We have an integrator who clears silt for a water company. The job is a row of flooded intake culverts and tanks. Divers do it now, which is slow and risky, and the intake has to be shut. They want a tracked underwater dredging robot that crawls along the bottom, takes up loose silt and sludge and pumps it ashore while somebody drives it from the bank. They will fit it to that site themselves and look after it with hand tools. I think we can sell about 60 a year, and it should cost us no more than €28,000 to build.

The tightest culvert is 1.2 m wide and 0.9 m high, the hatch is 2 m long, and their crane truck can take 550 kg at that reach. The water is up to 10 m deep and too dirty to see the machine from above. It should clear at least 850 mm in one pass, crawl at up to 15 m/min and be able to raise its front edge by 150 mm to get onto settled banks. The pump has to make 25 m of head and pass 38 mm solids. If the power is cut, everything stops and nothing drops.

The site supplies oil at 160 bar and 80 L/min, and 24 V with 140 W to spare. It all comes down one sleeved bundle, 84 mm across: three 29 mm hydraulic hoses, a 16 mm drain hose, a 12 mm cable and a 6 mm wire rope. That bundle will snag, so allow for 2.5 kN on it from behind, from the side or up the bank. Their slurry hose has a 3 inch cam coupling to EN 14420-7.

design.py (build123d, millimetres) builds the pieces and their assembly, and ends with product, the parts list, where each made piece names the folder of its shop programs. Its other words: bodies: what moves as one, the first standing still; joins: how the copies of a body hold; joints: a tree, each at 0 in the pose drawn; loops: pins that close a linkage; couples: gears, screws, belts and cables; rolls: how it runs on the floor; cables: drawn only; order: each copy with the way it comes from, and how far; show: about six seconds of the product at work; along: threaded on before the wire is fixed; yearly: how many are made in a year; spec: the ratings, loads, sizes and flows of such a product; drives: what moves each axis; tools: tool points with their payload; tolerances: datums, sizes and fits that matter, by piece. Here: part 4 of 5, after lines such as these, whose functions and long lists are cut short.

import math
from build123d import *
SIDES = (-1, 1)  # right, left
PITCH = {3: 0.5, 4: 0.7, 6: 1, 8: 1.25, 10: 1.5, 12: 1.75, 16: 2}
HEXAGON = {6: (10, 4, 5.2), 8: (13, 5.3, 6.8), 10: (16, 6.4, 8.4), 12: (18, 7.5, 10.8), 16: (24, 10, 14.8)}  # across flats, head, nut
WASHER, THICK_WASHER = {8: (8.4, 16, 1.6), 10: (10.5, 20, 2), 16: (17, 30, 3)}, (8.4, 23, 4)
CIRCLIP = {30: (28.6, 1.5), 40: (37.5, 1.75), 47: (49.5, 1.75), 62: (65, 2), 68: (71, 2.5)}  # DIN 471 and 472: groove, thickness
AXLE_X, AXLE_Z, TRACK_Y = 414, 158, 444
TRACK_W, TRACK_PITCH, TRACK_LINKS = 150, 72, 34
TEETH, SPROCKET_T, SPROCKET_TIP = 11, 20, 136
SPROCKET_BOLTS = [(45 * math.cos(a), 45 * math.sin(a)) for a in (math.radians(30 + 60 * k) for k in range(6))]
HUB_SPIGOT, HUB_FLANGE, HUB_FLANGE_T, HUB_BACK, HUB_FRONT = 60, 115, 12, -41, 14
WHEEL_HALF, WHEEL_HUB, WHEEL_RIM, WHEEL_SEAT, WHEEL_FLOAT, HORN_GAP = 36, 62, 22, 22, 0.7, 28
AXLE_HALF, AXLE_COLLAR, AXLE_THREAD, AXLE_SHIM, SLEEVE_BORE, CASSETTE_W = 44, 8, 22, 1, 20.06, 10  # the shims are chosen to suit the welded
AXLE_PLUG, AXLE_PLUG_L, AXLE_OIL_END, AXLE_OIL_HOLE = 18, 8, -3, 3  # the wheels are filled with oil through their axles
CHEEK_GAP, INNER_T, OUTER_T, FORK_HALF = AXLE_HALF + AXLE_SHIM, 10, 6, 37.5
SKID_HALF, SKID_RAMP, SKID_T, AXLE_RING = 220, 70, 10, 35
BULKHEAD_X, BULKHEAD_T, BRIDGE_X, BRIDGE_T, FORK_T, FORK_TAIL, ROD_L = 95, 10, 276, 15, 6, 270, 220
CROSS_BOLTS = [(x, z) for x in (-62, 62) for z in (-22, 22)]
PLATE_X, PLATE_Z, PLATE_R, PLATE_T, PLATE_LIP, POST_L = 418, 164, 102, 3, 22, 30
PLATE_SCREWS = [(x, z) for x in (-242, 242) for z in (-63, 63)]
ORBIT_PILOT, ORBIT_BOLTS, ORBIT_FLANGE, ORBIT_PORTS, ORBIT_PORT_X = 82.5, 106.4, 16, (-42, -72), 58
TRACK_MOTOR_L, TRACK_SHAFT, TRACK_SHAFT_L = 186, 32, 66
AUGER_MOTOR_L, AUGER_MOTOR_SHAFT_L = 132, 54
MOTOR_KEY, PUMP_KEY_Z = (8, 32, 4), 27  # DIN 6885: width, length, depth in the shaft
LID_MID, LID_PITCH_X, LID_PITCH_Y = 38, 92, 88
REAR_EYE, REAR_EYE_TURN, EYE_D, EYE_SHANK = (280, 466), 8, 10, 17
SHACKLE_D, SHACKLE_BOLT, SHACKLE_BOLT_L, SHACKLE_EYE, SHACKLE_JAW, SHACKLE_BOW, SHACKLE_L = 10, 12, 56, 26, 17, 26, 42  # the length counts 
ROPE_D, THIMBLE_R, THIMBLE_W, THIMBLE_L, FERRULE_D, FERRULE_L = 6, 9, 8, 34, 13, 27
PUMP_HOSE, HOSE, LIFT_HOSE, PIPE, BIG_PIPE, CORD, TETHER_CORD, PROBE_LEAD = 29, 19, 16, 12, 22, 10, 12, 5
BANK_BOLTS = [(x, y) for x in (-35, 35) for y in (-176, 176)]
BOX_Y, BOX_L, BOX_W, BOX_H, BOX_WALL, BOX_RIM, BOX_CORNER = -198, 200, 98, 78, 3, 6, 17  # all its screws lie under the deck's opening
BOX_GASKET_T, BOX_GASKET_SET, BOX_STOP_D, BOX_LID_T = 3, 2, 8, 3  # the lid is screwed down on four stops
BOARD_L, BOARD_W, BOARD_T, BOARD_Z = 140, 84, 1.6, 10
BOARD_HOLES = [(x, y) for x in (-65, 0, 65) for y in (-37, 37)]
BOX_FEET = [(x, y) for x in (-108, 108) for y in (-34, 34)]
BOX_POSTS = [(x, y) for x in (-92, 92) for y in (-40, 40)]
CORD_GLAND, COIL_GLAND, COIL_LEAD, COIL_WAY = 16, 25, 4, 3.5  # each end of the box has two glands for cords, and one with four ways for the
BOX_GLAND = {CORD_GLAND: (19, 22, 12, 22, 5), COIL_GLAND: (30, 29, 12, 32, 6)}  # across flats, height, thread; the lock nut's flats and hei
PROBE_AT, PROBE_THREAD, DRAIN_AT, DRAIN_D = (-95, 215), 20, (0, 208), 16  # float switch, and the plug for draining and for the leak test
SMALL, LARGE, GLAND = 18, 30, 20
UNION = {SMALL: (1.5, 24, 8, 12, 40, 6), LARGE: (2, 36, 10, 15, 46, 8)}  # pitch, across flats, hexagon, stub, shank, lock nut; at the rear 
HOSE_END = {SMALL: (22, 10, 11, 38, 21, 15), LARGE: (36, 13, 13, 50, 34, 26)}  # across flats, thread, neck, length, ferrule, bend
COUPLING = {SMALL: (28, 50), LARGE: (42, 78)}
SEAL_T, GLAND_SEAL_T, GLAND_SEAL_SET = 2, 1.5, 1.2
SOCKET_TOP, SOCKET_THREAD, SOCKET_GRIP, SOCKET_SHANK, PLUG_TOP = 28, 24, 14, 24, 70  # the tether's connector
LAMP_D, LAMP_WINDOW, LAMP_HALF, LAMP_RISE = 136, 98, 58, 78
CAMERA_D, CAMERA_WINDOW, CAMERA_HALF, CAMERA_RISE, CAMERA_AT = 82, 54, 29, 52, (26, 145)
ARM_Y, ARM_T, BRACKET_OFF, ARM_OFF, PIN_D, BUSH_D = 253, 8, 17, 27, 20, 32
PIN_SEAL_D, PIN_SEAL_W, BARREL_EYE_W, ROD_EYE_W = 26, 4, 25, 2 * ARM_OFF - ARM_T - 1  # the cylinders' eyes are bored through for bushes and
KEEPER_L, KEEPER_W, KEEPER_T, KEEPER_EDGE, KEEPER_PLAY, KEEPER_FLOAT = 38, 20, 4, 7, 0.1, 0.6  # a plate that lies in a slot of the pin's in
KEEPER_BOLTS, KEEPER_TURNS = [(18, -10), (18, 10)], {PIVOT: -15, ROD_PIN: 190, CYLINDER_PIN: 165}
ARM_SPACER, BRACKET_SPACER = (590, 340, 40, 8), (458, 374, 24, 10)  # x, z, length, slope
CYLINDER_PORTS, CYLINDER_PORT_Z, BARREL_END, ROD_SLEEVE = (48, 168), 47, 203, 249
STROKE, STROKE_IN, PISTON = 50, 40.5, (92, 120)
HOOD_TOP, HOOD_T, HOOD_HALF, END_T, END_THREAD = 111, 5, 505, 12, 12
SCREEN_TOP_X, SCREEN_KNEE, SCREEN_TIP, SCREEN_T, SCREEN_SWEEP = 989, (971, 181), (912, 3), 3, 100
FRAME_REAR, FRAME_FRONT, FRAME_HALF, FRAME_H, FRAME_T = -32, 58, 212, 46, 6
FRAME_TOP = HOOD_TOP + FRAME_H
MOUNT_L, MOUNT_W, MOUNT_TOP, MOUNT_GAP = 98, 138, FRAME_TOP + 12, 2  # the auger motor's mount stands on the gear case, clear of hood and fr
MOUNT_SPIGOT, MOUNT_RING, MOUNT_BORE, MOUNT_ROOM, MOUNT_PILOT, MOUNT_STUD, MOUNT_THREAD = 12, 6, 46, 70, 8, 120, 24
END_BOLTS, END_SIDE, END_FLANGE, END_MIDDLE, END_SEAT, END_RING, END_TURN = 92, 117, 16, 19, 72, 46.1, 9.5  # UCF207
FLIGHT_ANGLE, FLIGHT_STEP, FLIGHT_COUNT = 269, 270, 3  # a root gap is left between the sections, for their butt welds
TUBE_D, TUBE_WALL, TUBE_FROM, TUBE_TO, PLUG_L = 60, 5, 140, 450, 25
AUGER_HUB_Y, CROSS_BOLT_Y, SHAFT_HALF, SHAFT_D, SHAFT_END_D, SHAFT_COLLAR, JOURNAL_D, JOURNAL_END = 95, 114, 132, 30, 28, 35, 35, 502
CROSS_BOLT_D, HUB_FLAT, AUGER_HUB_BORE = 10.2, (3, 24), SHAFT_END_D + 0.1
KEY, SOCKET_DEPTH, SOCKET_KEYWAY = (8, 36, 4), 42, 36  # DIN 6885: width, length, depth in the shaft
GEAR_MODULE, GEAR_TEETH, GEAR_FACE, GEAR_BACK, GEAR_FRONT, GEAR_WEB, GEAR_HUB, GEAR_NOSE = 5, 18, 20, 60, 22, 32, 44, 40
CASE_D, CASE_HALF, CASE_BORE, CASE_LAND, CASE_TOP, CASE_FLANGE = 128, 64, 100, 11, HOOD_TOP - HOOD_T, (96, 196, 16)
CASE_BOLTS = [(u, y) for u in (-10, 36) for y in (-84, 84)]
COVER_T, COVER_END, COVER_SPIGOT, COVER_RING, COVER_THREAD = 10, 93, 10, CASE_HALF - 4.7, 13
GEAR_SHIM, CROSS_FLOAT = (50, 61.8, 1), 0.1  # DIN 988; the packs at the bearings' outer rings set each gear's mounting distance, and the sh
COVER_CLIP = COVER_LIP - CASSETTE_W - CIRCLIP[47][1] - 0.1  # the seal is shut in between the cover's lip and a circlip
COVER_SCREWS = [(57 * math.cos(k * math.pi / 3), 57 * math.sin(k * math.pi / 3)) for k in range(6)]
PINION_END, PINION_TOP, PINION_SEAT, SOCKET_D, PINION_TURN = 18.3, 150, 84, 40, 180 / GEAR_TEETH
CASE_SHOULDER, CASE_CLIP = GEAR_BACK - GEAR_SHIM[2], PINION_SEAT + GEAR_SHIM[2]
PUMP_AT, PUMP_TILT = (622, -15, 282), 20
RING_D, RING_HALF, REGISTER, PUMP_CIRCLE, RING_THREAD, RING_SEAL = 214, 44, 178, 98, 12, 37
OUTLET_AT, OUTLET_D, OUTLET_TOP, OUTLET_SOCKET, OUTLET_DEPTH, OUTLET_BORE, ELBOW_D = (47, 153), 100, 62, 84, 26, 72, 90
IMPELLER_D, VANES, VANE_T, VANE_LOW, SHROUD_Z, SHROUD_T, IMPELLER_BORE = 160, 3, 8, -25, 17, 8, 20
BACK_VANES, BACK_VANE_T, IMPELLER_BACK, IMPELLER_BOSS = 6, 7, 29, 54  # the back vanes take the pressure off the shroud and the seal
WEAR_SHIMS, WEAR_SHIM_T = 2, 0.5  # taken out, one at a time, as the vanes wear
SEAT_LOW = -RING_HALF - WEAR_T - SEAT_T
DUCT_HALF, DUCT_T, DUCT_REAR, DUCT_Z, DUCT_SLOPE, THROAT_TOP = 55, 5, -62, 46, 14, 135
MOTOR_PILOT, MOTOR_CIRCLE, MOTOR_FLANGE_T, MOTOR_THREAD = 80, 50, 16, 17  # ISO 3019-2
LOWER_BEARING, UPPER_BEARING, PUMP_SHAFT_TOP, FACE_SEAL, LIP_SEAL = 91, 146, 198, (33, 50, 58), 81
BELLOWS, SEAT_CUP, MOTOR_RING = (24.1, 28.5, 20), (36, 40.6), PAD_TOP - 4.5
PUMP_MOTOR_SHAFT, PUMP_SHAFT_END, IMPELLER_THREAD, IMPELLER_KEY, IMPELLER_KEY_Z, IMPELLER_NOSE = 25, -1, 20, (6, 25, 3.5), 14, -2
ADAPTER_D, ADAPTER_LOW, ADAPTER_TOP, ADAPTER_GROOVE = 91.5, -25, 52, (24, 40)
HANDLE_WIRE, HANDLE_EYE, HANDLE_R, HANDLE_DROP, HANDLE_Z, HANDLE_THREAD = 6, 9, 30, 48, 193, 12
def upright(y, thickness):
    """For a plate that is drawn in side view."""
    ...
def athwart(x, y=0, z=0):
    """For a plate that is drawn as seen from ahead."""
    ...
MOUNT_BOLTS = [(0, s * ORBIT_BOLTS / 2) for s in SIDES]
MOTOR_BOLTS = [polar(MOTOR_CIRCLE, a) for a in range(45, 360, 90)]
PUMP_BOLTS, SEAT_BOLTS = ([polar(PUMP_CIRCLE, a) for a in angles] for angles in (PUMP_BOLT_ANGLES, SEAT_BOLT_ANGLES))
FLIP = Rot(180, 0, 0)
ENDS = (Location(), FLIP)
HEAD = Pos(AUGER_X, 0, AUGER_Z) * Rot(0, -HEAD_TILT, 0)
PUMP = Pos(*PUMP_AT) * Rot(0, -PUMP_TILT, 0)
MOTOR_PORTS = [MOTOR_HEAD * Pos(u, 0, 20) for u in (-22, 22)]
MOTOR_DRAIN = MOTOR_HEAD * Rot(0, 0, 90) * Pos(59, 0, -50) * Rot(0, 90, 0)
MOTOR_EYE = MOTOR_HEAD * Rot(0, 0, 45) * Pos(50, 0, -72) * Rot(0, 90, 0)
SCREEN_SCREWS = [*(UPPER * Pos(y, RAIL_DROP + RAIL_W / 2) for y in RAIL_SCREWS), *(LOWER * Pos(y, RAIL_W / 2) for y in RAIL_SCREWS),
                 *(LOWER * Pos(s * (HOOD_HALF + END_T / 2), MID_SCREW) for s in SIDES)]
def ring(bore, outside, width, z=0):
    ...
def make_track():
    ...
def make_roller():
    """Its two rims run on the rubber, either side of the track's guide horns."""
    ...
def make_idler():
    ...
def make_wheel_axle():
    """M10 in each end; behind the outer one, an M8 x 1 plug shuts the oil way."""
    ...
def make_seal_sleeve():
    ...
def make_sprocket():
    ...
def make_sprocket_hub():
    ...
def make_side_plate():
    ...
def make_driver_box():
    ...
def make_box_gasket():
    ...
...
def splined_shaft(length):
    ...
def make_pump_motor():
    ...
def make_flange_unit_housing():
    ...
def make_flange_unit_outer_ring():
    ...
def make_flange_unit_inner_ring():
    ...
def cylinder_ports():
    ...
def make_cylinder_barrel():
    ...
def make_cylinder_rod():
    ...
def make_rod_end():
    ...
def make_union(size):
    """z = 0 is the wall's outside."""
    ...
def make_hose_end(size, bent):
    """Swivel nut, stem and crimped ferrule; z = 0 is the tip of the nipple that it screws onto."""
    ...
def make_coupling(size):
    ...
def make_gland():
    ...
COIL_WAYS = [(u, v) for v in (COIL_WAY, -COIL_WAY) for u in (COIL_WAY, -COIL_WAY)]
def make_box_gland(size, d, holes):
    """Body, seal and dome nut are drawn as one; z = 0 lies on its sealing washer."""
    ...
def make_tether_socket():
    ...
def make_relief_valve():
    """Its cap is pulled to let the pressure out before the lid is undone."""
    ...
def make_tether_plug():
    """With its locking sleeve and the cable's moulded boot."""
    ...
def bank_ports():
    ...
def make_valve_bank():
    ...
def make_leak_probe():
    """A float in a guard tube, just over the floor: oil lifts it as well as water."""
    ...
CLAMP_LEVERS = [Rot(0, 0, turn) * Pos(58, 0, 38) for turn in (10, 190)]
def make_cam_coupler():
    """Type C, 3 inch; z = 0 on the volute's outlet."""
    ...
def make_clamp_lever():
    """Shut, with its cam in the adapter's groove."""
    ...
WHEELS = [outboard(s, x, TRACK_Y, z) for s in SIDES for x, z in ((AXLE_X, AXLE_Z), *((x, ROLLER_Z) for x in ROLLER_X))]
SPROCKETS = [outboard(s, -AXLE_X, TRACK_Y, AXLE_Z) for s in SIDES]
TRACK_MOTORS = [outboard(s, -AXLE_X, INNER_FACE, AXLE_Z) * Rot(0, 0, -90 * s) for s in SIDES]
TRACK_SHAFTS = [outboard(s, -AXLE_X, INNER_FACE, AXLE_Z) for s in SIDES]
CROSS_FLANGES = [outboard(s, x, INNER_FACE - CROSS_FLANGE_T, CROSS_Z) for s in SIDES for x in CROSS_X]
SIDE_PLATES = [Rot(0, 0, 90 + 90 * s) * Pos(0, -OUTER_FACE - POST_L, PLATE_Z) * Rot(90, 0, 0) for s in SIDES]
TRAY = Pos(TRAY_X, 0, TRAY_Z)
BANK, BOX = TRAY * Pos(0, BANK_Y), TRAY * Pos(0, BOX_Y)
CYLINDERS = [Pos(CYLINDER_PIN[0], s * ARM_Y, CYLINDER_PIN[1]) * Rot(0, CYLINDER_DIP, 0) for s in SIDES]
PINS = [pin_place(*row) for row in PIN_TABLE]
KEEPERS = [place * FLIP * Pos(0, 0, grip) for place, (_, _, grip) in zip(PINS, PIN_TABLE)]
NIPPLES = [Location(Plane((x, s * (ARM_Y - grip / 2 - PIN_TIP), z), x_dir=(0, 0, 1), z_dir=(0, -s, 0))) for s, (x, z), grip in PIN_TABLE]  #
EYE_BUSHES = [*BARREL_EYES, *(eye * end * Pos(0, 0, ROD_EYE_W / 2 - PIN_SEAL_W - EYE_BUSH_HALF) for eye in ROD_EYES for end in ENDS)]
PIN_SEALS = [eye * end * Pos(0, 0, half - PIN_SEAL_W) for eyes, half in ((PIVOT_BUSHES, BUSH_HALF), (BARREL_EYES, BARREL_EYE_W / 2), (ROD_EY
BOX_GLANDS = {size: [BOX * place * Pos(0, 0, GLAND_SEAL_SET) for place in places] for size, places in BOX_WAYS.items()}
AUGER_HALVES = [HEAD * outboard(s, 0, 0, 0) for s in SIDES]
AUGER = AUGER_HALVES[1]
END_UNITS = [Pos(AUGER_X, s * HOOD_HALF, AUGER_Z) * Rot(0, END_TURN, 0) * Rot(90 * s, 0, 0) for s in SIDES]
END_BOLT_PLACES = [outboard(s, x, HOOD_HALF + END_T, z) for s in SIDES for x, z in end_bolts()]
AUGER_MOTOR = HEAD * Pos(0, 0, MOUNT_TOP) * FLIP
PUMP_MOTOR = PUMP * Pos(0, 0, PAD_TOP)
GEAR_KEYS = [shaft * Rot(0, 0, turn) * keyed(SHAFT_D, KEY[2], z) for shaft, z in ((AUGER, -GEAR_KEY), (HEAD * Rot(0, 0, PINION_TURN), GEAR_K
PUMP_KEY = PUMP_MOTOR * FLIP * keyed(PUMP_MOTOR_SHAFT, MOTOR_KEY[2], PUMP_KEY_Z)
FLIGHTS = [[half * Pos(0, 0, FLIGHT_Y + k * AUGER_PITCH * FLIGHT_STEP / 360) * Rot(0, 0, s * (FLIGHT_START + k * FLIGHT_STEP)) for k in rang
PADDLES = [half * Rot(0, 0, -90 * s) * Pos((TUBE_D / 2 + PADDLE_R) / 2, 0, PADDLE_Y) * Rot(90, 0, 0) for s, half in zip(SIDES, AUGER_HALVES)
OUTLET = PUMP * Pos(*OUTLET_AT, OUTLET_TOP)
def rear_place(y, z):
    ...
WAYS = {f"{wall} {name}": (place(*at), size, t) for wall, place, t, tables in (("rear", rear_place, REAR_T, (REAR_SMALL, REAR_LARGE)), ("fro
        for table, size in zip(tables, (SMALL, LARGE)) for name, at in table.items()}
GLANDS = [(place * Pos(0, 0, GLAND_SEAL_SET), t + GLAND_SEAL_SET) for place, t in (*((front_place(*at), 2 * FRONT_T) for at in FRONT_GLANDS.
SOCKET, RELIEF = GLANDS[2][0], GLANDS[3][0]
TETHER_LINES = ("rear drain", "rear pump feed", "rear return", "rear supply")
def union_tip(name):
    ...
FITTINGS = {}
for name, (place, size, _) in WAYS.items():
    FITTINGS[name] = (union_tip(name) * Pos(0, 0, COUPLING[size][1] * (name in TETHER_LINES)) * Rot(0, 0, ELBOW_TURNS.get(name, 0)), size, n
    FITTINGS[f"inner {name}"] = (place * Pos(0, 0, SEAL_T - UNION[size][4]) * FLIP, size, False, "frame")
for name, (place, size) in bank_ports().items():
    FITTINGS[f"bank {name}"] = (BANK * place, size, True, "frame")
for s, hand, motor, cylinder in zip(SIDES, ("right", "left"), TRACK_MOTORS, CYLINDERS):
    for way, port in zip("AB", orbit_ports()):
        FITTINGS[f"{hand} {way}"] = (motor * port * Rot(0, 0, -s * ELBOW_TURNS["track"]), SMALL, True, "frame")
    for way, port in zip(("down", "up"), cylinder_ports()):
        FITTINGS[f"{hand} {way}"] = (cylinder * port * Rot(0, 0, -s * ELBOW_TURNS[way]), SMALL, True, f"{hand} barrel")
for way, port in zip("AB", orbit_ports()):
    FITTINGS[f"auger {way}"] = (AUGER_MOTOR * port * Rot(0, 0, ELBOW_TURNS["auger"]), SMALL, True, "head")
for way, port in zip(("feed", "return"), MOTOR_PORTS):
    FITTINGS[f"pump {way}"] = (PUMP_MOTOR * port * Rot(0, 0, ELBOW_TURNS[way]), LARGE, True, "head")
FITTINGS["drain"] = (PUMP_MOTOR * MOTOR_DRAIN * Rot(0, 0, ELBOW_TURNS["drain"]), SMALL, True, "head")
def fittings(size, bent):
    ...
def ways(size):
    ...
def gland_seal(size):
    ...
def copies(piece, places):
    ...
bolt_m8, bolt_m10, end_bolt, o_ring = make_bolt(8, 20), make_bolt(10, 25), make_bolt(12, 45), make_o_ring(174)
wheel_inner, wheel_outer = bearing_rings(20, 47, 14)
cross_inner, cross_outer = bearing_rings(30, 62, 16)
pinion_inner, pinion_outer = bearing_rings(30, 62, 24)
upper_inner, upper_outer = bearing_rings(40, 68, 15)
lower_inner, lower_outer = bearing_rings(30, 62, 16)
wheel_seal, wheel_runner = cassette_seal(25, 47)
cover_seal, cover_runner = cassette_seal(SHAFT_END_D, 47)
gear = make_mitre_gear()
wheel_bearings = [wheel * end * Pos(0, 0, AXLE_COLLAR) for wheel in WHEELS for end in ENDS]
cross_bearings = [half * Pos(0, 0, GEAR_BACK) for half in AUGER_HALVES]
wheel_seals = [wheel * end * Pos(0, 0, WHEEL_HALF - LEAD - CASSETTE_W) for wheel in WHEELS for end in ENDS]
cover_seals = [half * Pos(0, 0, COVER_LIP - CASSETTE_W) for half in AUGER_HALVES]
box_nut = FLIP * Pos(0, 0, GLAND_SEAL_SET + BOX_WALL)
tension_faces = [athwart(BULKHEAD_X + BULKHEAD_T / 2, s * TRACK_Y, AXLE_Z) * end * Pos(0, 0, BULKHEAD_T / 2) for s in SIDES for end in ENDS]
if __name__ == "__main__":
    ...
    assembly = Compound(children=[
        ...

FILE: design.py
        *copies(make_rod(16, ROD_L), [athwart(BRIDGE_X + BRIDGE_T, s * TRACK_Y, AXLE_Z) for s in SIDES]),  # Tension rod
        *copies(ring(*WASHER[16]), tension_faces),  # Tension washer
        *copies(make_nut(16), [face * Pos(0, 0, WASHER[16][2]) for face in tension_faces]),  # Tension nut
        *copies(make_nut(16), [athwart(BRIDGE_X - HEXAGON[16][2], s * TRACK_Y, AXLE_Z) for s in SIDES]),  # Jam nut
        *copies(make_idler(), WHEELS[::4]),  # Idler
        *copies(make_roller(), WHEELS[1:4] + WHEELS[5:]),  # Roller
        *copies(make_wheel_axle(), WHEELS),  # Wheel axle
        *copies(make_o_ring(16), [wheel * end * Pos(0, 0, AXLE_RING) for wheel in WHEELS for end in ENDS]),  # Axle O-ring
        *copies(wheel_inner, wheel_bearings),  # Wheel bearing inner
        *copies(wheel_outer, wheel_bearings),  # Wheel bearing outer
        *copies(make_bore_circlip(47), [wheel * Pos(0, 0, WHEEL_SEAT + WHEEL_FLOAT) for wheel in WHEELS]),  # Wheel circlip
        *copies(make_seal_sleeve(), [wheel * end * Pos(0, 0, WHEEL_SEAT) for wheel in WHEELS for end in ENDS]),  # Seal sleeve
        *copies(wheel_seal, wheel_seals),  # Wheel seal
        *copies(wheel_runner, wheel_seals),  # Wheel seal runner
        *copies(make_screw_plug(8, AXLE_PLUG_L), [wheel * Pos(0, 0, AXLE_PLUG) for wheel in WHEELS]),  # Axle plug
        *copies(ring(10.5, 25, AXLE_SHIM), [wheel * end * Pos(0, 0, AXLE_HALF) for wheel in WHEELS for end in ENDS]),  # Axle shim
        *copies(ring(*WASHER[10]), [wheel * end * Pos(0, 0, CHEEK_GAP + t) for wheel in WHEELS[::4] for end, t in zip(ENDS, (OUTER_T, INNER_T))]),  # Idler washer
        *copies(bolt_m10, [wheel * end * Pos(0, 0, CHEEK_GAP + t + WASHER[10][2] * (k % 4 == 0)) for k, wheel in enumerate(WHEELS) for end, t in zip(ENDS, (OUTER_T, INNER_T))]),  # Axle bolt, thread lock
        *copies(orbit_motor(TRACK_MOTOR_L, TRACK_SHAFT), TRACK_MOTORS),  # Track motor
        *copies(motor_shaft(TRACK_SHAFT, TRACK_SHAFT_L, (10, 50, 5), 40, 12), TRACK_SHAFTS),  # Track motor shaft
        *copies(make_key(10, 8, 50), [shaft * keyed(TRACK_SHAFT, 5, 40) for shaft in TRACK_SHAFTS]),  # Hub key
        *copies(make_bolt(12, 40), [motor * Pos(0, s * ORBIT_BOLTS / 2, -ORBIT_FLANGE) * FLIP for motor in TRACK_MOTORS for s in SIDES]),  # Track motor bolt, thread lock
        *copies(make_nut(12), [motor * Pos(0, s * ORBIT_BOLTS / 2, INNER_T) for motor in TRACK_MOTORS for s in SIDES]),  # Track motor nut
        *copies(make_sprocket_hub(), SPROCKETS),  # Sprocket hub
        *copies(make_sprocket(), [place * Pos(0, 0, -SPROCKET_T / 2) for place in SPROCKETS]),  # Sprocket
        *copies(make_bolt(10, 30), [place * Pos(x, y, SPROCKET_T / 2) for place in SPROCKETS for x, y in SPROCKET_BOLTS]),  # Sprocket bolt, thread lock
        *copies(ring(13.5, 44, 4), [place * Pos(0, 0, HUB_FRONT) for place in SPROCKETS]),  # Hub washer
        *copies(make_bolt(12, 25), [place * Pos(0, 0, HUB_FRONT + 4) for place in SPROCKETS]),  # Hub bolt, thread lock
        *copies(make_bolt(10, 20), [flange * Pos(x, z) * FLIP for flange in CROSS_FLANGES for x, z in CROSS_BOLTS]),  # Frame bolt, thread lock
        *copies(make_track(), [Pos(0, s * TRACK_Y, AXLE_Z) for s in SIDES]),  # Track

        *copies(make_post(), [plate * Pos(x, z, -POST_L) for plate in SIDE_PLATES for x, z in PLATE_SCREWS]),  # Plate post, thread lock
        *copies(make_side_plate(), SIDE_PLATES),  # Side plate
        *copies(make_pan_screw(6, 12), [plate * Pos(x, z, PLATE_T) for plate in SIDE_PLATES for x, z in PLATE_SCREWS]),  # Plate screw, thread lock
        BANK * make_valve_bank(),  # Valve bank-1
        *copies(make_bolt(8, 25), [BANK * Pos(x, y, 10) for x, y in BANK_BOLTS]),  # Bank bolt, thread lock
        BOX * make_driver_box(),  # Driver box-1
        *copies(make_cap_screw(4, 10), [BOX * Pos(x, y, 4) for x, y in BOX_FEET]),  # Box screw, thread lock
        *copies(ring(3, 4, 4, -4), [*(BOX * Pos(x, y, BOARD_Z) for x, y in BOARD_HOLES), *(BOX * Pos(x, y, BOX_H + BOX_GASKET_SET) for x, y in BOX_POSTS)]),  # Insert
        BOX * Pos(0, 0, BOARD_Z) * make_driver_board(),  # Driver board-1
        *copies(gland_seal(CORD_GLAND), BOX_GLANDS[CORD_GLAND]),  # Cord gland seal
        *copies(make_box_gland(CORD_GLAND, CORD, [(0, 0)]), BOX_GLANDS[CORD_GLAND]),  # Cord gland
        *copies(make_nut(CORD_GLAND, *BOX_GLAND[CORD_GLAND][3:]), [place * box_nut for place in BOX_GLANDS[CORD_GLAND]]),  # Cord gland nut
        *copies(gland_seal(COIL_GLAND), BOX_GLANDS[COIL_GLAND]),  # Coil gland seal
        *copies(make_box_gland(COIL_GLAND, COIL_LEAD, COIL_WAYS), BOX_GLANDS[COIL_GLAND]),  # Coil gland
        *copies(make_nut(COIL_GLAND, *BOX_GLAND[COIL_GLAND][3:]), [place * box_nut for place in BOX_GLANDS[COIL_GLAND]]),  # Coil gland nut
        BOX * Pos(0, 0, BOX_H - (BOX_GASKET_T - BOX_GASKET_SET) / 2) * make_box_gasket(),  # Box gasket-1
        BOX * Pos(0, 0, BOX_H + BOX_GASKET_SET) * make_box_lid(),  # Box lid-1
        *copies(make_pan_screw(3, 6), [BOX * Pos(x, y, BOARD_Z + BOARD_T) for x, y in BOARD_HOLES]),  # Board screw
        *copies(make_pan_screw(3, 8), [BOX * Pos(x, y, BOX_H + BOX_GASKET_SET + BOX_LID_T) for x, y in BOX_POSTS]),  # Box lid screw
        TRAY * Pos(*PROBE_AT) * make_leak_probe(),  # Leak probe-1
        *copies(make_union(SMALL), [WAYS[name][0] for name in ways(SMALL)]),  # Small union
        *copies(ring(SMALL + 0.7, SMALL + 8, SEAL_T), [WAYS[name][0] for name in ways(SMALL)]),  # Small bonded seal
        *copies(make_nut(SMALL, UNION[SMALL][1], UNION[SMALL][5]), [WAYS[name][0] * FLIP * Pos(0, 0, WAYS[name][2]) for name in ways(SMALL)]),  # Small union nut
        *copies(make_union(LARGE), [WAYS[name][0] for name in ways(LARGE)]),  # Large union
        *copies(ring(LARGE + 1, LARGE + 9, SEAL_T), [WAYS[name][0] for name in ways(LARGE)]),  # Large bonded seal
        *copies(make_nut(LARGE, UNION[LARGE][1], UNION[LARGE][5]), [WAYS[name][0] * FLIP * Pos(0, 0, WAYS[name][2]) for name in ways(LARGE)]),  # Large union nut
        union_tip(TETHER_LINES[0]) * make_coupling(SMALL),  # Small quick coupling-1
        *copies(make_coupling(LARGE), [union_tip(name) for name in TETHER_LINES[1:]]),  # Large quick coupling
        *copies(make_hose_end(SMALL, False), [FITTINGS[name][0] for name in fittings(SMALL, False)]),  # Small hose end
        *copies(make_hose_end(SMALL, True), [FITTINGS[name][0] for name in fittings(SMALL, True)]),  # Small hose elbow
        *copies(make_hose_end(LARGE, False), [FITTINGS[name][0] for name in fittings(LARGE, False)]),  # Large hose end
        *copies(make_hose_end(LARGE, True), [FITTINGS[name][0] for name in fittings(LARGE, True)]),  # Large hose elbow
        *copies(gland_seal(GLAND), [place for place, _ in GLANDS]),  # Gland seal
        *copies(make_gland(), [place for place, _ in GLANDS[:2]]),  # Cable gland
        SOCKET * make_tether_socket(),  # Tether socket-1
        SOCKET * make_tether_plug(),  # Tether plug-1
        RELIEF * make_relief_valve(),  # Relief valve-1
        rear_place(*DRAIN_AT) * make_screw_plug(DRAIN_D, 10),  # Drain plug-1
        *copies(make_nut(GLAND, 24, 4), [place * FLIP * Pos(0, 0, t) for place, t in GLANDS]),  # Gland nut
        *copies(make_cylinder_barrel(), CYLINDERS),  # Cylinder barrel
        *copies(make_cylinder_rod(), CYLINDERS),  # Cylinder rod
        *copies(make_rod_end(), CYLINDERS),  # Rod end
        *copies(make_eye_bush(), EYE_BUSHES),  # Eye bush
        *copies(make_pin_seal(), PIN_SEALS),  # Pin seal
        *copies(make_arm_pin(), PINS[:4]),  # Arm pin
        *copies(make_cylinder_pin(), PINS[4:]),  # Cylinder pin
        *copies(make_pin_keeper(), KEEPERS),  # Pin keeper
        *copies(make_bolt(6, 12), [place * Pos(*at, KEEPER_T) for place in KEEPERS for at in KEEPER_BOLTS]),  # Keeper bolt, thread lock
        *copies(make_grease_nipple(), NIPPLES),  # Grease nipple
        make_hood(),  # Hood-1
        *copies(make_end_plate(), [upright(s * (HOOD_HALF + END_T / 2), END_T) for s in SIDES]),  # End plate
        *copies(make_screen_rail(), [SCREEN_SCREWS[k] * Pos(0, 0, -SCREEN_T) for k in (1, 4)]),  # Screen rail
        make_screen(),  # Screen-1
        *copies(make_bolt(6, 12), SCREEN_SCREWS),  # Screen bolt, thread lock
        *copies(make_arm_plate(), [upright(s * (ARM_Y + ARM_OFF), ARM_T) for s in SIDES]),  # Arm plate
        *copies(make_inner_arm_plate(), [upright(s * (ARM_Y - ARM_OFF), ARM_T) for s in SIDES]),  # Inner arm plate
        *copies(make_arm_spacer(), [Pos(ARM_SPACER[0], s * ARM_Y, ARM_SPACER[1]) * Rot(0, ARM_SPACER[3], 0) for s in SIDES]),  # Arm spacer
        HEAD * athwart(FRAME_FRONT - FRAME_T, 0, HOOD_TOP) * make_frame_bar(),  # Frame bar-1
        *copies(make_frame_stub(), [HEAD * athwart(FRAME_REAR, s * (FRAME_HALF - FRAME_STUB_L / 2), HOOD_TOP) for s in SIDES]),  # Frame stub
        *copies(make_frame_end(), [HEAD * Pos((FRAME_REAR + FRAME_FRONT) / 2, 0, HOOD_TOP) * upright(s * (FRAME_HALF - FRAME_T / 2), FRAME_T) for s in SIDES]),  # Frame end
        HEAD * Pos(*CAMERA_AT, FRAME_TOP) * make_camera_plate(),  # Camera plate-1
        PUMP * Pos(0, 0, SEAT_LOW) * make_pump_seat(),  # Pump seat-1
        *copies(make_duct_side(), [upright(PUMP_AT[1] + s * (DUCT_HALF + DUCT_T / 2), DUCT_T) for s in SIDES]),  # Duct side
        Pos(0, PUMP_AT[1], 0) * make_duct_floor(),  # Duct floor-1
        HEAD * make_gear_case(),  # Gear case-1
        *copies(make_bolt(10, 20), [HEAD * Pos(u, y, HOOD_TOP) for u, y in CASE_BOLTS]),  # Case bolt, thread lock
        *copies(make_case_cover(), AUGER_HALVES),  # Case cover
        *copies(make_o_ring(95.5), [half * Pos(0, 0, COVER_RING) for half in AUGER_HALVES]),  # Cover O-ring
        *copies(make_cap_screw(6, 20), [half * Pos(*at, CASE_HALF + COVER_T) for half in AUGER_HALVES for at in COVER_SCREWS]),  # Cover screw, thread lock
        *copies(cross_inner, cross_bearings),  # Cross bearing inner
        *copies(cross_outer, cross_bearings),  # Cross bearing outer
        *copies(ring(*GEAR_SHIM), [*(place * Pos(0, 0, 16) for place in cross_bearings), *(HEAD * Pos(0, 0, z) for z in (CASE_SHOULDER, PINION_SEAT))]),  # Gear shim
        *copies(make_bore_circlip(47), [half * Pos(0, 0, COVER_CLIP) for half in AUGER_HALVES]),  # Cover circlip
        *copies(cover_seal, cover_seals),  # Cover seal
        *copies(cover_runner, cover_seals),  # Cover seal runner
        AUGER * make_cross_shaft(),  # Cross shaft-1
        AUGER * FLIP * gear,  # Mitre gear-1
        HEAD * Rot(0, 0, PINION_TURN) * gear,  # Mitre gear-2
        *copies(make_key(KEY[0], 7, KEY[1]), GEAR_KEYS),  # Gear key
        PUMP_KEY * make_key(MOTOR_KEY[0], 7, MOTOR_KEY[1]),  # Motor key-1
        HEAD * Rot(0, 0, PINION_TURN) * make_pinion_shaft(),  # Pinion shaft-1
        HEAD * Pos(0, 0, GEAR_BACK) * pinion_inner,  # Pinion bearing inner-1
        HEAD * Pos(0, 0, GEAR_BACK) * pinion_outer,  # Pinion bearing outer-1
        HEAD * Pos(0, 0, CASE_CLIP) * make_bore_circlip(62),  # Case circlip-1
        HEAD * Pos(0, 0, GEAR_FRONT - 1.5) * make_shaft_circlip(SHAFT_D),  # Pinion circlip-1
        HEAD * make_motor_mount(),  # Motor mount-1
        HEAD * Pos(0, 0, CASE_TOP - MOUNT_RING) * make_o_ring(57.5),  # Mount O-ring-1
        HEAD * Pos(0, 0, MOUNT_TOP - 0.975) * make_o_ring(ORBIT_PILOT),  # Pilot O-ring-1
        *copies(make_screw_plug(12, 10), [*(HEAD * plug for plug in CASE_PLUGS), *(PUMP * plug for plug in HOUSING_PLUGS)]),  # Oil plug
        AUGER_MOTOR * orbit_motor(AUGER_MOTOR_L, 25),  # Auger motor-1
        AUGER_MOTOR * Rot(0, 0, -PINION_TURN) * splined_shaft(AUGER_MOTOR_SHAFT_L),  # Auger motor shaft-1
        *copies(make_rod(12, MOUNT_STUD), [HEAD * Pos(*at, CASE_TOP - MOUNT_THREAD + 1 + MOUNT_STUD) for at in MOUNT_BOLTS]),  # Auger motor stud, thread lock
        *copies(make_lock_nut(12), [HEAD * Pos(*at, MOUNT_TOP + ORBIT_FLANGE) for at in MOUNT_BOLTS]),  # Auger motor nut
        *copies(make_auger_hub(), AUGER_HALVES),  # Auger hub
        *copies(make_auger_tube(), [half * Pos(0, 0, TUBE_FROM) for half in AUGER_HALVES]),  # Auger tube
        *copies(make_auger_journal(), AUGER_HALVES),  # Auger journal
        *copies(make_left_hand_flight(), FLIGHTS[0]),  # Left hand flight
        *copies(make_right_hand_flight(), FLIGHTS[1]),  # Right hand flight
        *copies(make_auger_paddle(), PADDLES),  # Auger paddle
        *copies(make_bolt(10, 70), [half * Pos(TUBE_D / 2 - HUB_FLAT[0], 0, CROSS_BOLT_Y) * Rot(0, 90, 0) for half in AUGER_HALVES]),  # Cross bolt
        *copies(make_lock_nut(10), [half * Pos(HUB_FLAT[0] - TUBE_D / 2, 0, CROSS_BOLT_Y) * Rot(0, -90, 0) for half in AUGER_HALVES]),  # Cross bolt nut
        *copies(make_flange_unit_housing(), END_UNITS),  # End bearing housing
        *copies(make_flange_unit_outer_ring(), [place * Pos(0, 0, END_MIDDLE) for place in END_UNITS]),  # End bearing outer
        *copies(make_flange_unit_inner_ring(), [place * Pos(0, 0, 1.5) for place in END_UNITS]),  # End bearing inner
        *copies(end_bolt, END_BOLT_PLACES),  # End bolt
        *copies(make_lock_nut(12), [place * FLIP * Pos(0, 0, END_T + END_FLANGE) for place in END_BOLT_PLACES]),  # End nut
        PUMP * make_volute(),  # Volute-1
        PUMP * make_wear_plate(),  # Wear plate-1
        PUMP * make_bearing_housing(),  # Bearing housing-1
        *copies(make_wear_shim(), [PUMP * Pos(0, 0, RING_HALF + k * WEAR_SHIM_T) for k in range(WEAR_SHIMS)]),  # Wear shim
        *copies(o_ring, [PUMP * Pos(0, 0, s * RING_SEAL) for s in SIDES]),  # Pump O-ring
        *copies(make_bolt(8, 20), [PUMP * Pos(*at, HOUSING_FACE) for at in PUMP_BOLTS]),  # Pump bolt, thread lock
        *copies(make_bolt(8, 30), [PUMP * Pos(*at, SEAT_LOW) * FLIP for at in SEAT_BOLTS]),  # Seat bolt, thread lock
        PUMP * make_pump_shaft(),  # Pump shaft-1
        PUMP * make_impeller(),  # Impeller-1
        PUMP * keyed(IMPELLER_BORE, IMPELLER_KEY[2], IMPELLER_KEY_Z) * make_key(IMPELLER_KEY[0], 6, IMPELLER_KEY[1]),  # Impeller key-1
        *copies(ring(*THICK_WASHER), [PUMP * Pos(0, 0, IMPELLER_NOSE - THICK_WASHER[2]), *(PUMP * handle_place(s) * Pos(0, 0, HANDLE_WIRE) for s in SIDES)]),  # Thick washer
        PUMP * Pos(0, 0, IMPELLER_NOSE - THICK_WASHER[2]) * FLIP * make_cap_screw(8, 20),  # Impeller screw, thread lock-1
        PUMP * Pos(0, 0, UPPER_BEARING) * upper_inner,  # Upper bearing inner-1
        PUMP * Pos(0, 0, UPPER_BEARING) * upper_outer,  # Upper bearing outer-1
        PUMP * Pos(0, 0, LOWER_BEARING) * lower_inner,  # Lower bearing inner-1
        PUMP * Pos(0, 0, LOWER_BEARING) * lower_outer,  # Lower bearing outer-1
        PUMP * Pos(0, 0, UPPER_BEARING + 15) * make_shaft_circlip(40),  # Pump shaft circlip-1
        PUMP * Pos(0, 0, UPPER_BEARING + 15) * make_bore_circlip(68),  # Housing circlip-1
        PUMP * Pos(0, 0, LIP_SEAL) * make_lip_seal(25, 40),  # Pump lip seal-1
        PUMP * make_face_seal(),  # Face seal-1
        PUMP * Pos(0, 0, IMPELLER_BACK) * ring(*BELLOWS),  # Face seal bellows-1
        PUMP * Pos(0, 0, FACE_SEAL[1]) * ring(26, SEAT_CUP[0], FACE_SEAL[2] - FACE_SEAL[1]),  # Face seal seat-1
        PUMP * Pos(0, 0, FACE_SEAL[1]) * ring(*SEAT_CUP, FACE_SEAL[2] - FACE_SEAL[1]),  # Face seal cup-1
        PUMP * Pos(0, 0, MOTOR_RING) * make_o_ring(79),  # Motor O-ring-1
        PUMP_MOTOR * make_pump_motor(),  # Pump motor-1
        PUMP_MOTOR * FLIP * motor_shaft(PUMP_MOTOR_SHAFT, 44, MOTOR_KEY, PUMP_KEY_Z),  # Pump motor shaft-1
        *copies(make_bolt(8, 30), [PUMP_MOTOR * Pos(*at, MOTOR_FLANGE_T) for at in MOTOR_BOLTS]),  # Pump motor bolt, thread lock
        *copies(make_pump_handle(), [PUMP * handle_place(s) * Pos(0, 0, HANDLE_WIRE / 2) for s in SIDES]),  # Pump handle
        *copies(make_cap_screw(8, 20), [PUMP * handle_place(s) * Pos(0, 0, HANDLE_WIRE + THICK_WASHER[2]) for s in SIDES]),  # Handle bolt, thread lock
        OUTLET * make_outlet_adapter(),  # Outlet adapter-1
        OUTLET * make_cam_coupler(),  # Cam coupler-1
        OUTLET * ring(OUTLET_BORE + 4, ADAPTER_D + 0.1, 6, 51),  # Coupler gasket-1
        *copies(make_clamp_lever(), [OUTLET * place for place in CLAMP_LEVERS]),  # Clamp lever
    ])


# ---- the product ----
def named(piece, *numbers):
    return [f"{piece}-{k}" for k in numbers]


def first(piece, count, start=1):
    return named(piece, *range(start, start + count))


def spot(place, x=0, y=0, z=0):
    return [round(v, 3) for v in (place * Pos(x, y, z)).position]


def way(place, x=0, y=0, z=1):
    return [round(v, 5) for v in (place * Pos(x, y, z)).position - place.position]


def put(names, come=(0, 0, 1), travel=60, **more):
    return {"put": [names] if isinstance(names, str) else names, "from": list(come), "travel": travel, **more}


def group(name, *steps):
    return {"group": name, "steps": list(steps)}


def fitting_copy(name):
    _, size, bent, _ = FITTINGS[name]
    return f"{'Small' if size == SMALL else 'Large'} hose {'elbow' if bent else 'end'}-{fittings(size, bent).index(name) + 1}"


def through_deck(name, place, travel):
    """Down through the deck's opening, across to its place, and on along its axis."""
    return {"put": [name], "path": [way(place, z=travel), [LID_MID - spot(place, z=travel)[0], 0, 0], [0, 0, 300]]}


def screwed_on(*names):
    return [put(fitting_copy(name), way(FITTINGS[name][0]), 260 if name.startswith("bank") else 15) for name in names]


def thread(male, d, pitch, place, length):
    """It runs down from the place's origin."""
    return {"male": male, "d": d, "pitch": pitch, "from": spot(place), "to": spot(place, z=-length)}


def nipple_thread(place, size):
    return thread(True, size, UNION[size][0], place, UNION[size][3])


def tapped(d, places, length, pitch=None):
    return [thread(False, d, pitch or PITCH[d], place, length) for place in places]


YELLOW, BLACK, ORANGE, BLUE, PUMP_YELLOW, ZINC, STAINLESS = "#e6b000 paint", "#1c1c1e paint", "#e8782a paint", "#1f5fae paint", "#d8bc1c paint", "zinc steel", "stainless steel"
S235, S355, C45, CRMO, IRON, V2A = "mild steel S235", "structural steel S355", "steel C45", "alloy steel 42CrMo4", "cast iron", "stainless steel 304"
MADE = {
    (S235, YELLOW): ["Hull", "Front wall", "Doubler", "Rear wall", "Deck ring", "Tray", "Cross member", "Cross flange", "Lid", "Lamp pedestal", "Lamp disc"],
    (S235, BLACK): ["Tow bar", "Tether saddle", "Tether cap", "Clamp cheek", "Hood", "End plate", "Screen rail", "Screen", "Frame bar", "Frame stub", "Frame end", "Camera plate", "Pump seat", "Duct side", "Duct floor",
                    "Auger tube", "Right hand flight", "Left hand flight", "Box lid"],
    (S355, BLACK): ["Bracket plate", "Bracket spacer", "Eye boss", "Arm plate", "Arm spacer", "Inner cheek", "Outer cheek", "Beam top", "Track skid", "Tension plate", "Fork bridge", "Fork leg", "Auger hub", "Auger journal", "Case cover",
                    "Auger paddle", "Inner bracket plate", "Inner arm plate", "Pin keeper", "Tow lug"],
    (S355, ORANGE): ["Side plate"],
    (C45, BLACK): ["Roller", "Sprocket hub"],
    (CRMO, "blackened steel"): ["Pinion shaft"],
    (CRMO, PUMP_YELLOW): ["Impeller", "Wear plate"],  # cast, and hardened against the sand
    (C45, ZINC): ["Wheel axle"],
    (S355, ZINC): ["Outlet adapter"],
    ("stainless steel 420", STAINLESS): ["Cross shaft", "Pump shaft"],
    ("stainless steel 420", BLACK): ["Arm pin", "Cylinder pin"],  # only their heads are painted
    ("wear steel 450 HB", BLACK): ["Sprocket"],
    (IRON, BLACK): ["Idler", "Gear case"],
    (IRON, PUMP_YELLOW): ["Volute", "Bearing housing"],
    (V2A, STAINLESS): ["Seal sleeve", "Lamp stirrup", "Camera stirrup", "Pump handle", "Wear shim"],
    ("phosphor bronze", "bronze"): ["Pivot bush", "Eye bush"],
    ("aluminium 5052-H32", YELLOW): ["Name plate"],
    ("aluminium 6061-T6", BLACK): ["Motor mount"],
    ("rubber NBR", "black rubber"): ["Lid gasket", "Tether liner"],
    ("foam", "black rubber"): ["Box gasket"],  # closed-cell nitrile
    ("PA12", "grey plastic"): ["Driver box"],
    ("FR4", "green plastic"): ["Driver board"],
}
pieces = {name: {"folder": name.lower().replace(" ", "_"), "material": material, "finish": finish} for (material, finish), names in MADE.items() for name in names}

STANDARD = {
    "ISO4017 M6x12": ["Screen bolt, thread lock", "Keeper bolt, thread lock"], "ISO4017 M8x12": ["Stirrup bolt, thread lock"], "ISO4017 M8x20": ["Lid bolt", "Pump bolt, thread lock"], "ISO4017 M8x25": ["Bank bolt, thread lock"], "ISO4017 M8x30": ["Seat bolt, thread lock", "Pump motor bolt, thread lock"],
    "ISO4017 M8x70": ["Cap bolt, thread lock"], "ISO4017 M10x20": ["Frame bolt, thread lock", "Case bolt, thread lock"], "ISO4017 M10x25": ["Axle bolt, thread lock"], "ISO4017 M10x30": ["Sprocket bolt, thread lock"], "ISO4017 M10x70": ["Cross bolt"],
    "ISO4017 M12x25": ["Hub bolt, thread lock"], "ISO4017 M12x40": ["Track motor bolt, thread lock"], "ISO4017 M12x45": ["End bolt"], f"ROD M12x{MOUNT_STUD}": ["Auger motor stud, thread lock"],
    "ISO4762 M4x10": ["Box screw, thread lock"], "ISO4762 M6x20": ["Cover screw, thread lock"], "ISO4762 M8x20": ["Impeller screw, thread lock", "Handle bolt, thread lock"],
    "ISO7045 M3x6": ["Board screw"], "ISO7045 M3x8": ["Box lid screw"], "ISO7045 M6x12": ["Tilt screw, thread lock", "Plate screw, thread lock"],
    "ISO7040 M10": ["Cross bolt nut"], "ISO7040 M12": ["End nut", "Auger motor nut"], "ISO4032 M12": ["Track motor nut"], "ISO4032 M16": ["Tension nut", "Jam nut"], f"ROD M16x{ROD_L}": ["Tension rod"],
    "ISO7089 M8": ["Lid washer"], "ISO7089 M10": ["Idler washer"], "ISO7089 M16": ["Tension washer"], "INSERT M3x4": ["Insert"],
    "BEARING 6204": ["Wheel bearing inner", "Wheel bearing outer"],
    "ORING 16x2.5": ["Axle O-ring"], "ORING 57.5x2.5": ["Mount O-ring"], "ORING 79x2.5": ["Motor O-ring"], "ORING 82.5x2.5": ["Pilot O-ring"], "ORING 95.5x2.5": ["Cover O-ring"], "ORING 174x2.5": ["Pump O-ring"],
}
pieces |= {name: {"bought": what} for what, names in STANDARD.items() for name in names}
for finish, names in ((YELLOW, ["Lid bolt", "Lid washer"]), (BLACK, ["End bolt", "Screen bolt, thread lock", "Cap bolt, thread lock", "Case bolt, thread lock"]), (PUMP_YELLOW, ["Pump bolt, thread lock"]), (STAINLESS, ["Stirrup bolt, thread lock", "Tilt screw, thread lock", "Impeller screw, thread lock", "Handle bolt, thread lock"])):
    for name in names:
        pieces[name]["finish"] = finish


def bought(name, what, material, finish, grams, threads=(), **more):
    pieces[name] = {"bought": what, "material": material, "finish": finish, "grams": grams, **({"threads": list(threads)} if threads else {}), **more}


def unit(what, *parts):
    for name, *rest in parts:
        bought(name, what, *rest)


ROD_THREAD = Pos(ROD_SLEEVE, 0, 0) * Rot(0, -90, 0)
ORBIT_THREADS = [nipple_thread(port, SMALL) for port in orbit_ports()]
bought("Track", f"rubber track {TRACK_W} x {TRACK_PITCH} x {TRACK_LINKS}, steel cords and cores", "rubber", "#262626 rubber", 17000)
unit("hydraulic orbital motor BMR-315, 315 cm3, 160 bar, 600 N m, shaft 32", ("Track motor", "cast iron", BLUE, 8400, ORBIT_THREADS),
     ("Track motor shaft", "steel", "bright steel", 720, tapped(12, [Pos(0, 0, TRACK_SHAFT_L)], 22)))
unit("hydraulic orbital motor, SAE A flange, 160 cm3, 160 bar, 300 N m, splined shaft SAE 6B", ("Auger motor", "cast iron", BLUE, 5900, ORBIT_THREADS), ("Auger motor shaft", "steel", "bright steel", 480))
unit("hydraulic bent-axis piston motor, ISO 3019-2 flange 80, 18 cm3, 350 bar, shaft 25",
     ("Pump motor", "cast iron", "#8a8880 paint", 6000, [*(nipple_thread(port, LARGE) for port in MOTOR_PORTS), nipple_thread(MOTOR_DRAIN, SMALL), *tapped(8, [MOTOR_EYE], 14)]),
     ("Pump motor shaft", "steel", "bright steel", 440))
unit(f"hydraulic cylinder 40/25 x {STROKE}, eye ends bored {PIN_SEAL_D} H7, 180 bar, with double pilot check valve on the barrel", ("Cylinder barrel", "steel", BLUE, 2500, [nipple_thread(port, SMALL) for port in cylinder_ports()]),
     ("Cylinder rod", "steel, hard chromed", "chrome", 820, [thread(True, 20, 1.5, ROD_THREAD, 26)]), ("Rod end", "steel", BLACK, 1200, tapped(20, [ROD_THREAD], 30, 1.5)))
bought("Valve bank", "proportional valve bank, 4 sections, 8 coils 24 V 1.1 A, 210 bar, with relief valves, the lift's ports drained at centre", "cast iron", "dark grey paint", 19000, [nipple_thread(*port) for port in bank_ports().values()])
bought("Leak probe", "float switch for oil and water, reed contact, M20 x 1.5", "stainless steel", STAINLESS, 70, [thread(True, PROBE_THREAD, 1.5, Location(), 12)])
bought("Relief valve", "housing relief valve M20 x 1.5, opens outward at 0.3 bar, 80 L/min at 1 bar, with pull to vent", "stainless steel", STAINLESS, 110, [thread(True, GLAND, 1.5, Location(), SOCKET_SHANK)])

for name, what, half, grams in (("Lamp", "underwater LED lamp 24 V 12 W, 12 LEDs, IP68", LAMP_HALF, 1100), ("Camera", "underwater camera 24 V 4 W with 6 LEDs, IP68", CAMERA_HALF, 550)):
    unit(what, (f"{name} housing", "stainless steel", STAINLESS, grams, tapped(6, [Pos(s * half, 0, 0) * Rot(0, 90 * s, 0) for s in SIDES], 10)),
         (f"{name} lenses", "acrylic", "#c9cfd2 plastic", 20), (f"{name} face", "PC", "black plastic", 20))
unit("flanged bearing unit UCF207, shaft 35, bolts 92 apart", ("End bearing housing", "cast iron", "green paint", 1020),
     ("End bearing outer", "bearing steel 100Cr6 with rubber seals", "bright steel", 264), ("End bearing inner", "bearing steel 100Cr6", "bright steel", 216))
for name, what, grams in (("Cross", "ball bearing 6206, 30 x 62 x 16", 200), ("Pinion", "double-row angular contact bearing 3206-2RS, greased, 30 x 62 x 24", 290), ("Upper", "ball bearing 6008-2RS, greased, 40 x 68 x 15", 190),
                          ("Lower", "ball bearing 6206-2RS, greased, 30 x 62 x 16", 200)):
    unit(what, (f"{name} bearing inner", "bearing steel 100Cr6", "bright steel", 0.3 * grams), (f"{name} bearing outer", "bearing steel 100Cr6", "bright steel", 0.7 * grams))
unit("mechanical face seal 25, sprung, silicon carbide faces", ("Face seal", "stainless steel", STAINLESS, 85), ("Face seal bellows", "rubber NBR", "black rubber", 6),
     ("Face seal seat", "silicon carbide", "dark grey plastic", 12), ("Face seal cup", "rubber NBR", "black rubber", 3))
bought("Mitre gear", f"bevel gear, mitre, module {GEAR_MODULE}, {GEAR_TEETH} teeth, bore 30 with two keyways, case-hardened to 58 HRC and ground", "case-hardening steel 16MnCr5", "bright steel", 690)
unit("cam coupler type C, 3 inch, with hose tail, EN 14420-7", ("Cam coupler", "aluminium", "aluminium", 580), ("Clamp lever", "stainless steel", STAINLESS, 60),
     ("Coupler gasket", "rubber NBR", "black rubber", 16))
for name, d in (("Wheel seal", 25), ("Cover seal", SHAFT_END_D)):
    unit(f"cassette seal for mud, {d} x 47 x {CASSETTE_W}, nbr, with labyrinth and hardened runner", (name, "rubber NBR", "black rubber", 22), (f"{name} runner", "stainless steel, hardened", STAINLESS, 18))
bought("Pin seal", f"rotary shaft seal {PIN_D} x {PIN_SEAL_D} x {PIN_SEAL_W}, type G, nbr", "rubber NBR", "black rubber", 1.8)
bought("Grease nipple", "grease nipple M6, DIN 71412 C, 90 degrees", "steel", ZINC, 8.3, [thread(True, 6, 1, Location(), 5.5)])
bought("Gear shim", "shim ring 50 x 62 x 1, steel, DIN 988, from a set of 0.1 to 1", "steel", "bright steel", 8.3)
bought("Pump lip seal", "rotary shaft seal 25 x 40 x 7, type AS, nbr", "rubber NBR", "black rubber", 15)
for name, d, grams in (("Wheel circlip", 47, 6.5), ("Case circlip", 62, 12), ("Housing circlip", 68, 18), ("Cover circlip", 47, 6.5), ("Pinion circlip", 30, 3.2), ("Pump shaft circlip", 40, 6)):
    groove, t = CIRCLIP[d]
    bought(name, f"{'bore circlip DIN 472' if d > 40 else 'shaft circlip DIN 471'} {d} x {t}, groove {groove} x {t + (0.15 if d > 50 else 0.1):.3g}", "spring steel", "blackened spring steel", grams)
for name, size, grams in (("Hub key", "10 x 8 x 50", 30), ("Motor key", "8 x 7 x 32", 13), ("Gear key", "8 x 7 x 36", 15)):
    bought(name, f"parallel key DIN6885 A {size}, steel C45", C45, "bright steel", grams)
bought("Impeller key", "parallel key DIN6885 A 6 x 6 x 25, stainless A4", "stainless steel 316", STAINLESS, 7)
# The crane's four-leg sling, with legs of 2 m, is shackled to the two rear eyes and the two on the hood. The centre of mass lies between them, and a leg carries 140 kg at most.
for name, finish in (("Rear eye, thread lock", YELLOW), ("Head eye, thread lock", BLACK)):
    bought(name, "lifting eye bolt M10, grade 8, 1000 kg along its shank, 250 kg across", "alloy steel, forged", finish, 110, [thread(True, EYE_D, 1.5, Location(), EYE_SHANK)])
bought("Motor eye, thread lock", "eye bolt DIN580 M8, 140 kg", "steel", BLACK, 50, [thread(True, 8, 1.25, Location(), 13)])  # lifts the pump alone
bought("Rope terminal", f"thimble eye with pressed ferrule, EN 13411-3, on wire rope {ROPE_D}, stainless A4, breaks at 19 kN", "stainless steel 316", STAINLESS, 55)
unit("bow shackle with bolt and lock nut, galvanised, 1000 kg in line, 500 kg across", ("Shackle", "alloy steel, forged", ZINC, 125),
     ("Shackle bolt", "alloy steel", ZINC, 64, [thread(True, SHACKLE_BOLT, PITCH[SHACKLE_BOLT], Pos(0, 0, 20 - SHACKLE_BOLT_L), 20)]),
     ("Shackle nut", "steel", ZINC, 17, tapped(SHACKLE_BOLT, [Pos(0, 0, HEXAGON[SHACKLE_BOLT][2])], HEXAGON[SHACKLE_BOLT][2])))
bought("Plate post, thread lock", f"male-female hexagon standoff M6 x {POST_L} + 8", "steel", ZINC, 27, [thread(True, 6, 1, Location(), 8), *tapped(6, [Pos(0, 0, POST_L)], 14)])
bought("Tray nut", "hexagon weld nut DIN 929 M8, unplated", "steel", YELLOW, 5, tapped(8, [Pos(0, 0, HEXAGON[8][2])], HEXAGON[8][2]))
bought("Hub washer", "washer DIN 440 R M12", "steel", ZINC, 43)
bought("Thick washer", "thick washer DIN 6340 M8, stainless A2", "stainless steel", STAINLESS, 11)
bought("Axle shim", f"shim washer 10.5 x 25 x {AXLE_SHIM}, stainless A2, from a set of 0.5 to 1.5", "stainless steel", STAINLESS, 3)
for name, d, pitch, length, grams in (("Axle plug", 8, 1, AXLE_PLUG_L, 2), ("Oil plug", 12, 1.5, 10, 7), ("Drain plug", DRAIN_D, 1.5, 10, 13)):
    bought(name, f"taper screw plug DIN 906 M{d} x {pitch}", "steel", ZINC, grams, [thread(True, d, pitch, Location(), length)])
bought("Cable gland", "brass cable gland M20 x 1.5, long thread, cable 7 to 13 mm, IP68", "brass, nickel-plated", "nickel", 60, [thread(True, GLAND, 1.5, Location(), 19)])
bought("Gland nut", "gland lock nut M20 x 1.5", "brass, nickel-plated", "nickel", 6, tapped(GLAND, [Pos(0, 0, 4)], 4, 1.5))
bought("Gland seal", f"sealing washer M20, {GLAND_SEAL_T} thick, nbr", "rubber NBR", "black rubber", 0.3)
for name, size, what, grams in (("Cord gland", CORD_GLAND, "cable 4.5 to 10 mm", 6), ("Coil gland", COIL_GLAND, f"insert for 4 cables of {COIL_LEAD} mm", 19)):
    long, nut = BOX_GLAND[size][2::2]
    bought(name, f"cable gland M{size} x 1.5, long thread, {what}, nylon, IP68", "PA6", "light grey plastic", grams, [thread(True, size, 1.5, Location(), long)])
    bought(f"{name} nut", f"gland lock nut M{size} x 1.5, nylon", "PA6", "light grey plastic", size / 10, tapped(size, [Pos(0, 0, nut)], nut, 1.5))
    bought(f"{name} seal", f"sealing washer M{size}, {GLAND_SEAL_T} thick, nbr", "rubber NBR", "black rubber", 0.3)
bought("Tether socket", "underwater bulkhead connector M20 x 1.5, keyed, 6 poles, 10 A, with leads", "brass, nickel-plated", "nickel", 130,
       [thread(True, GLAND, 1.5, Location(), SOCKET_SHANK), thread(True, SOCKET_THREAD, 1.5, Pos(0, 0, SOCKET_TOP), SOCKET_TOP - 8)])
bought("Tether plug", "underwater cable plug with locking sleeve, keyed, 6 poles, 10 A", "acetal (POM)", "black plastic", 50, tapped(SOCKET_THREAD, [Pos(0, 0, SOCKET_TOP)], SOCKET_GRIP, 1.5))
for word, size, bore, grams in (("Small", SMALL, 10, 70), ("Large", LARGE, 19, 220)):
    pitch, _, high, stub, long, nut = UNION[size]
    swivel = tapped(size, [Location()], HOSE_END[size][1], pitch)
    bought(f"{word} union", f"bulkhead union ISO 8434-1 M{size} x {pitch}, long shank {long}, 250 bar", "steel", YELLOW, round(1.1 * grams),
           [nipple_thread(Pos(0, 0, SEAL_T + high + stub), size), thread(True, size, pitch, Pos(0, 0, SEAL_T), long)])
    bought(f"{word} union nut", f"bulkhead lock nut M{size} x {pitch}", "steel", ZINC, grams // 7, tapped(size, [Pos(0, 0, nut)], nut, pitch))
    bought(f"{word} bonded seal", f"bonded seal M{size}, steel and nbr", "steel", ZINC, 4)
    bought(f"{word} quick coupling", f"quick coupling ISO 7241 DN{bore}, both halves, 250 bar", "steel", ZINC, round(2.2 * grams), [*swivel, nipple_thread(Pos(0, 0, COUPLING[size][1]), size)])
    for kind, what in (("end", "straight"), ("elbow", "90 degree")):
        bought(f"{word} hose {kind}", f"crimped hose fitting DN{bore}, {what}, swivel nut M{size} x {pitch}, 250 bar", "steel", "brass" if (size, kind) == (LARGE, "elbow") else ZINC, round(1.2 * grams), swivel)

HANDS = ("right", "left")
WHEEL_NAMES = [f"{hand} {what}" for hand in HANDS for what in ("idler", "rear roller", "middle roller", "front roller")]
WHEEL_COPIES = ["Idler-1", *first("Roller", 3), "Idler-2", *first("Roller", 3, 4)]
ARM_PLATES, BRACKET_PLATES = [*first("Arm plate", 2), *first("Inner arm plate", 2)], [*first("Bracket plate", 2), *first("Inner bracket plate", 2)]
HEAD_WELDED = ["Hood-1", *first("End plate", 2), *first("Screen rail", 2), *ARM_PLATES, *first("Arm spacer", 2), "Frame bar-1", *first("Frame stub", 2), *first("Frame end", 2), "Camera plate-1",
               "Pump seat-1", *first("Duct side", 2), "Duct floor-1", *named("Eye boss", 3, 4)]
bodies = {
    "frame": ["Hull-1"],
    "head": [*HEAD_WELDED, "Screen-1", *first("Screen bolt, thread lock", 8), *first("Arm pin", 4), *first("Pin keeper", 4), *first("Keeper bolt, thread lock", 8), *first("Grease nipple", 4), *first("Head eye, thread lock", 2), "Motor eye, thread lock-1",
             "Camera stirrup-1", "Camera housing-1", "Camera lenses-1", "Camera face-1", "Stirrup bolt, thread lock-3", *named("Tilt screw, thread lock", 5, 6),
             "Gear case-1", *first("Case bolt, thread lock", 4), *first("Case cover", 2), *first("Cover O-ring", 2), *first("Cover screw, thread lock", 12), *first("Cross bearing outer", 2), *first("Cover seal", 2), *first("Cover circlip", 2), *first("Gear shim", 4),
             "Pinion bearing outer-1", "Case circlip-1", "Motor mount-1", "Mount O-ring-1", "Pilot O-ring-1", *first("Oil plug", 4), "Auger motor-1", *first("Auger motor stud, thread lock", 2), *first("Auger motor nut", 2), *first("End bearing housing", 2), *first("End bearing outer", 2), *first("End bolt", 8), *first("End nut", 8),
             "Volute-1", "Wear plate-1", "Bearing housing-1", *first("Wear shim", WEAR_SHIMS), *first("Pump O-ring", 2), *first("Pump bolt, thread lock", 6), *first("Seat bolt, thread lock", 4), "Upper bearing outer-1", "Lower bearing outer-1", "Housing circlip-1",
             "Pump lip seal-1", "Face seal seat-1", "Face seal cup-1", "Motor O-ring-1", "Pump motor-1", *first("Pump motor bolt, thread lock", 4), *first("Pump handle", 2), *first("Handle bolt, thread lock", 2), *named("Thick washer", 2, 3),
             "Outlet adapter-1", "Cam coupler-1", "Coupler gasket-1", *first("Clamp lever", 2)],
    "pinion": ["Pinion shaft-1", "Mitre gear-2", *named("Gear key", 3, 4), "Pinion bearing inner-1", "Pinion circlip-1", "Auger motor shaft-1"],
    "auger": ["Cross shaft-1", "Mitre gear-1", *first("Gear key", 2), *first("Right hand flight", FLIGHT_COUNT), *first("Left hand flight", FLIGHT_COUNT),
              *(f"{piece}-{k}" for piece in ("Cross bearing inner", "Cover seal runner", "Auger hub", "Auger tube", "Auger journal", "Auger paddle", "Cross bolt", "Cross bolt nut", "End bearing inner") for k in (1, 2))],
    "impeller": ["Pump shaft-1", "Impeller-1", "Impeller key-1", "Thick washer-1", "Impeller screw, thread lock-1", "Upper bearing inner-1", "Lower bearing inner-1", "Pump shaft circlip-1", "Face seal-1", "Face seal bellows-1", "Pump motor shaft-1", "Motor key-1"],
    "shackle": ["Shackle-1", "Shackle bolt-1", "Shackle nut-1", "Rope terminal-1"],
}
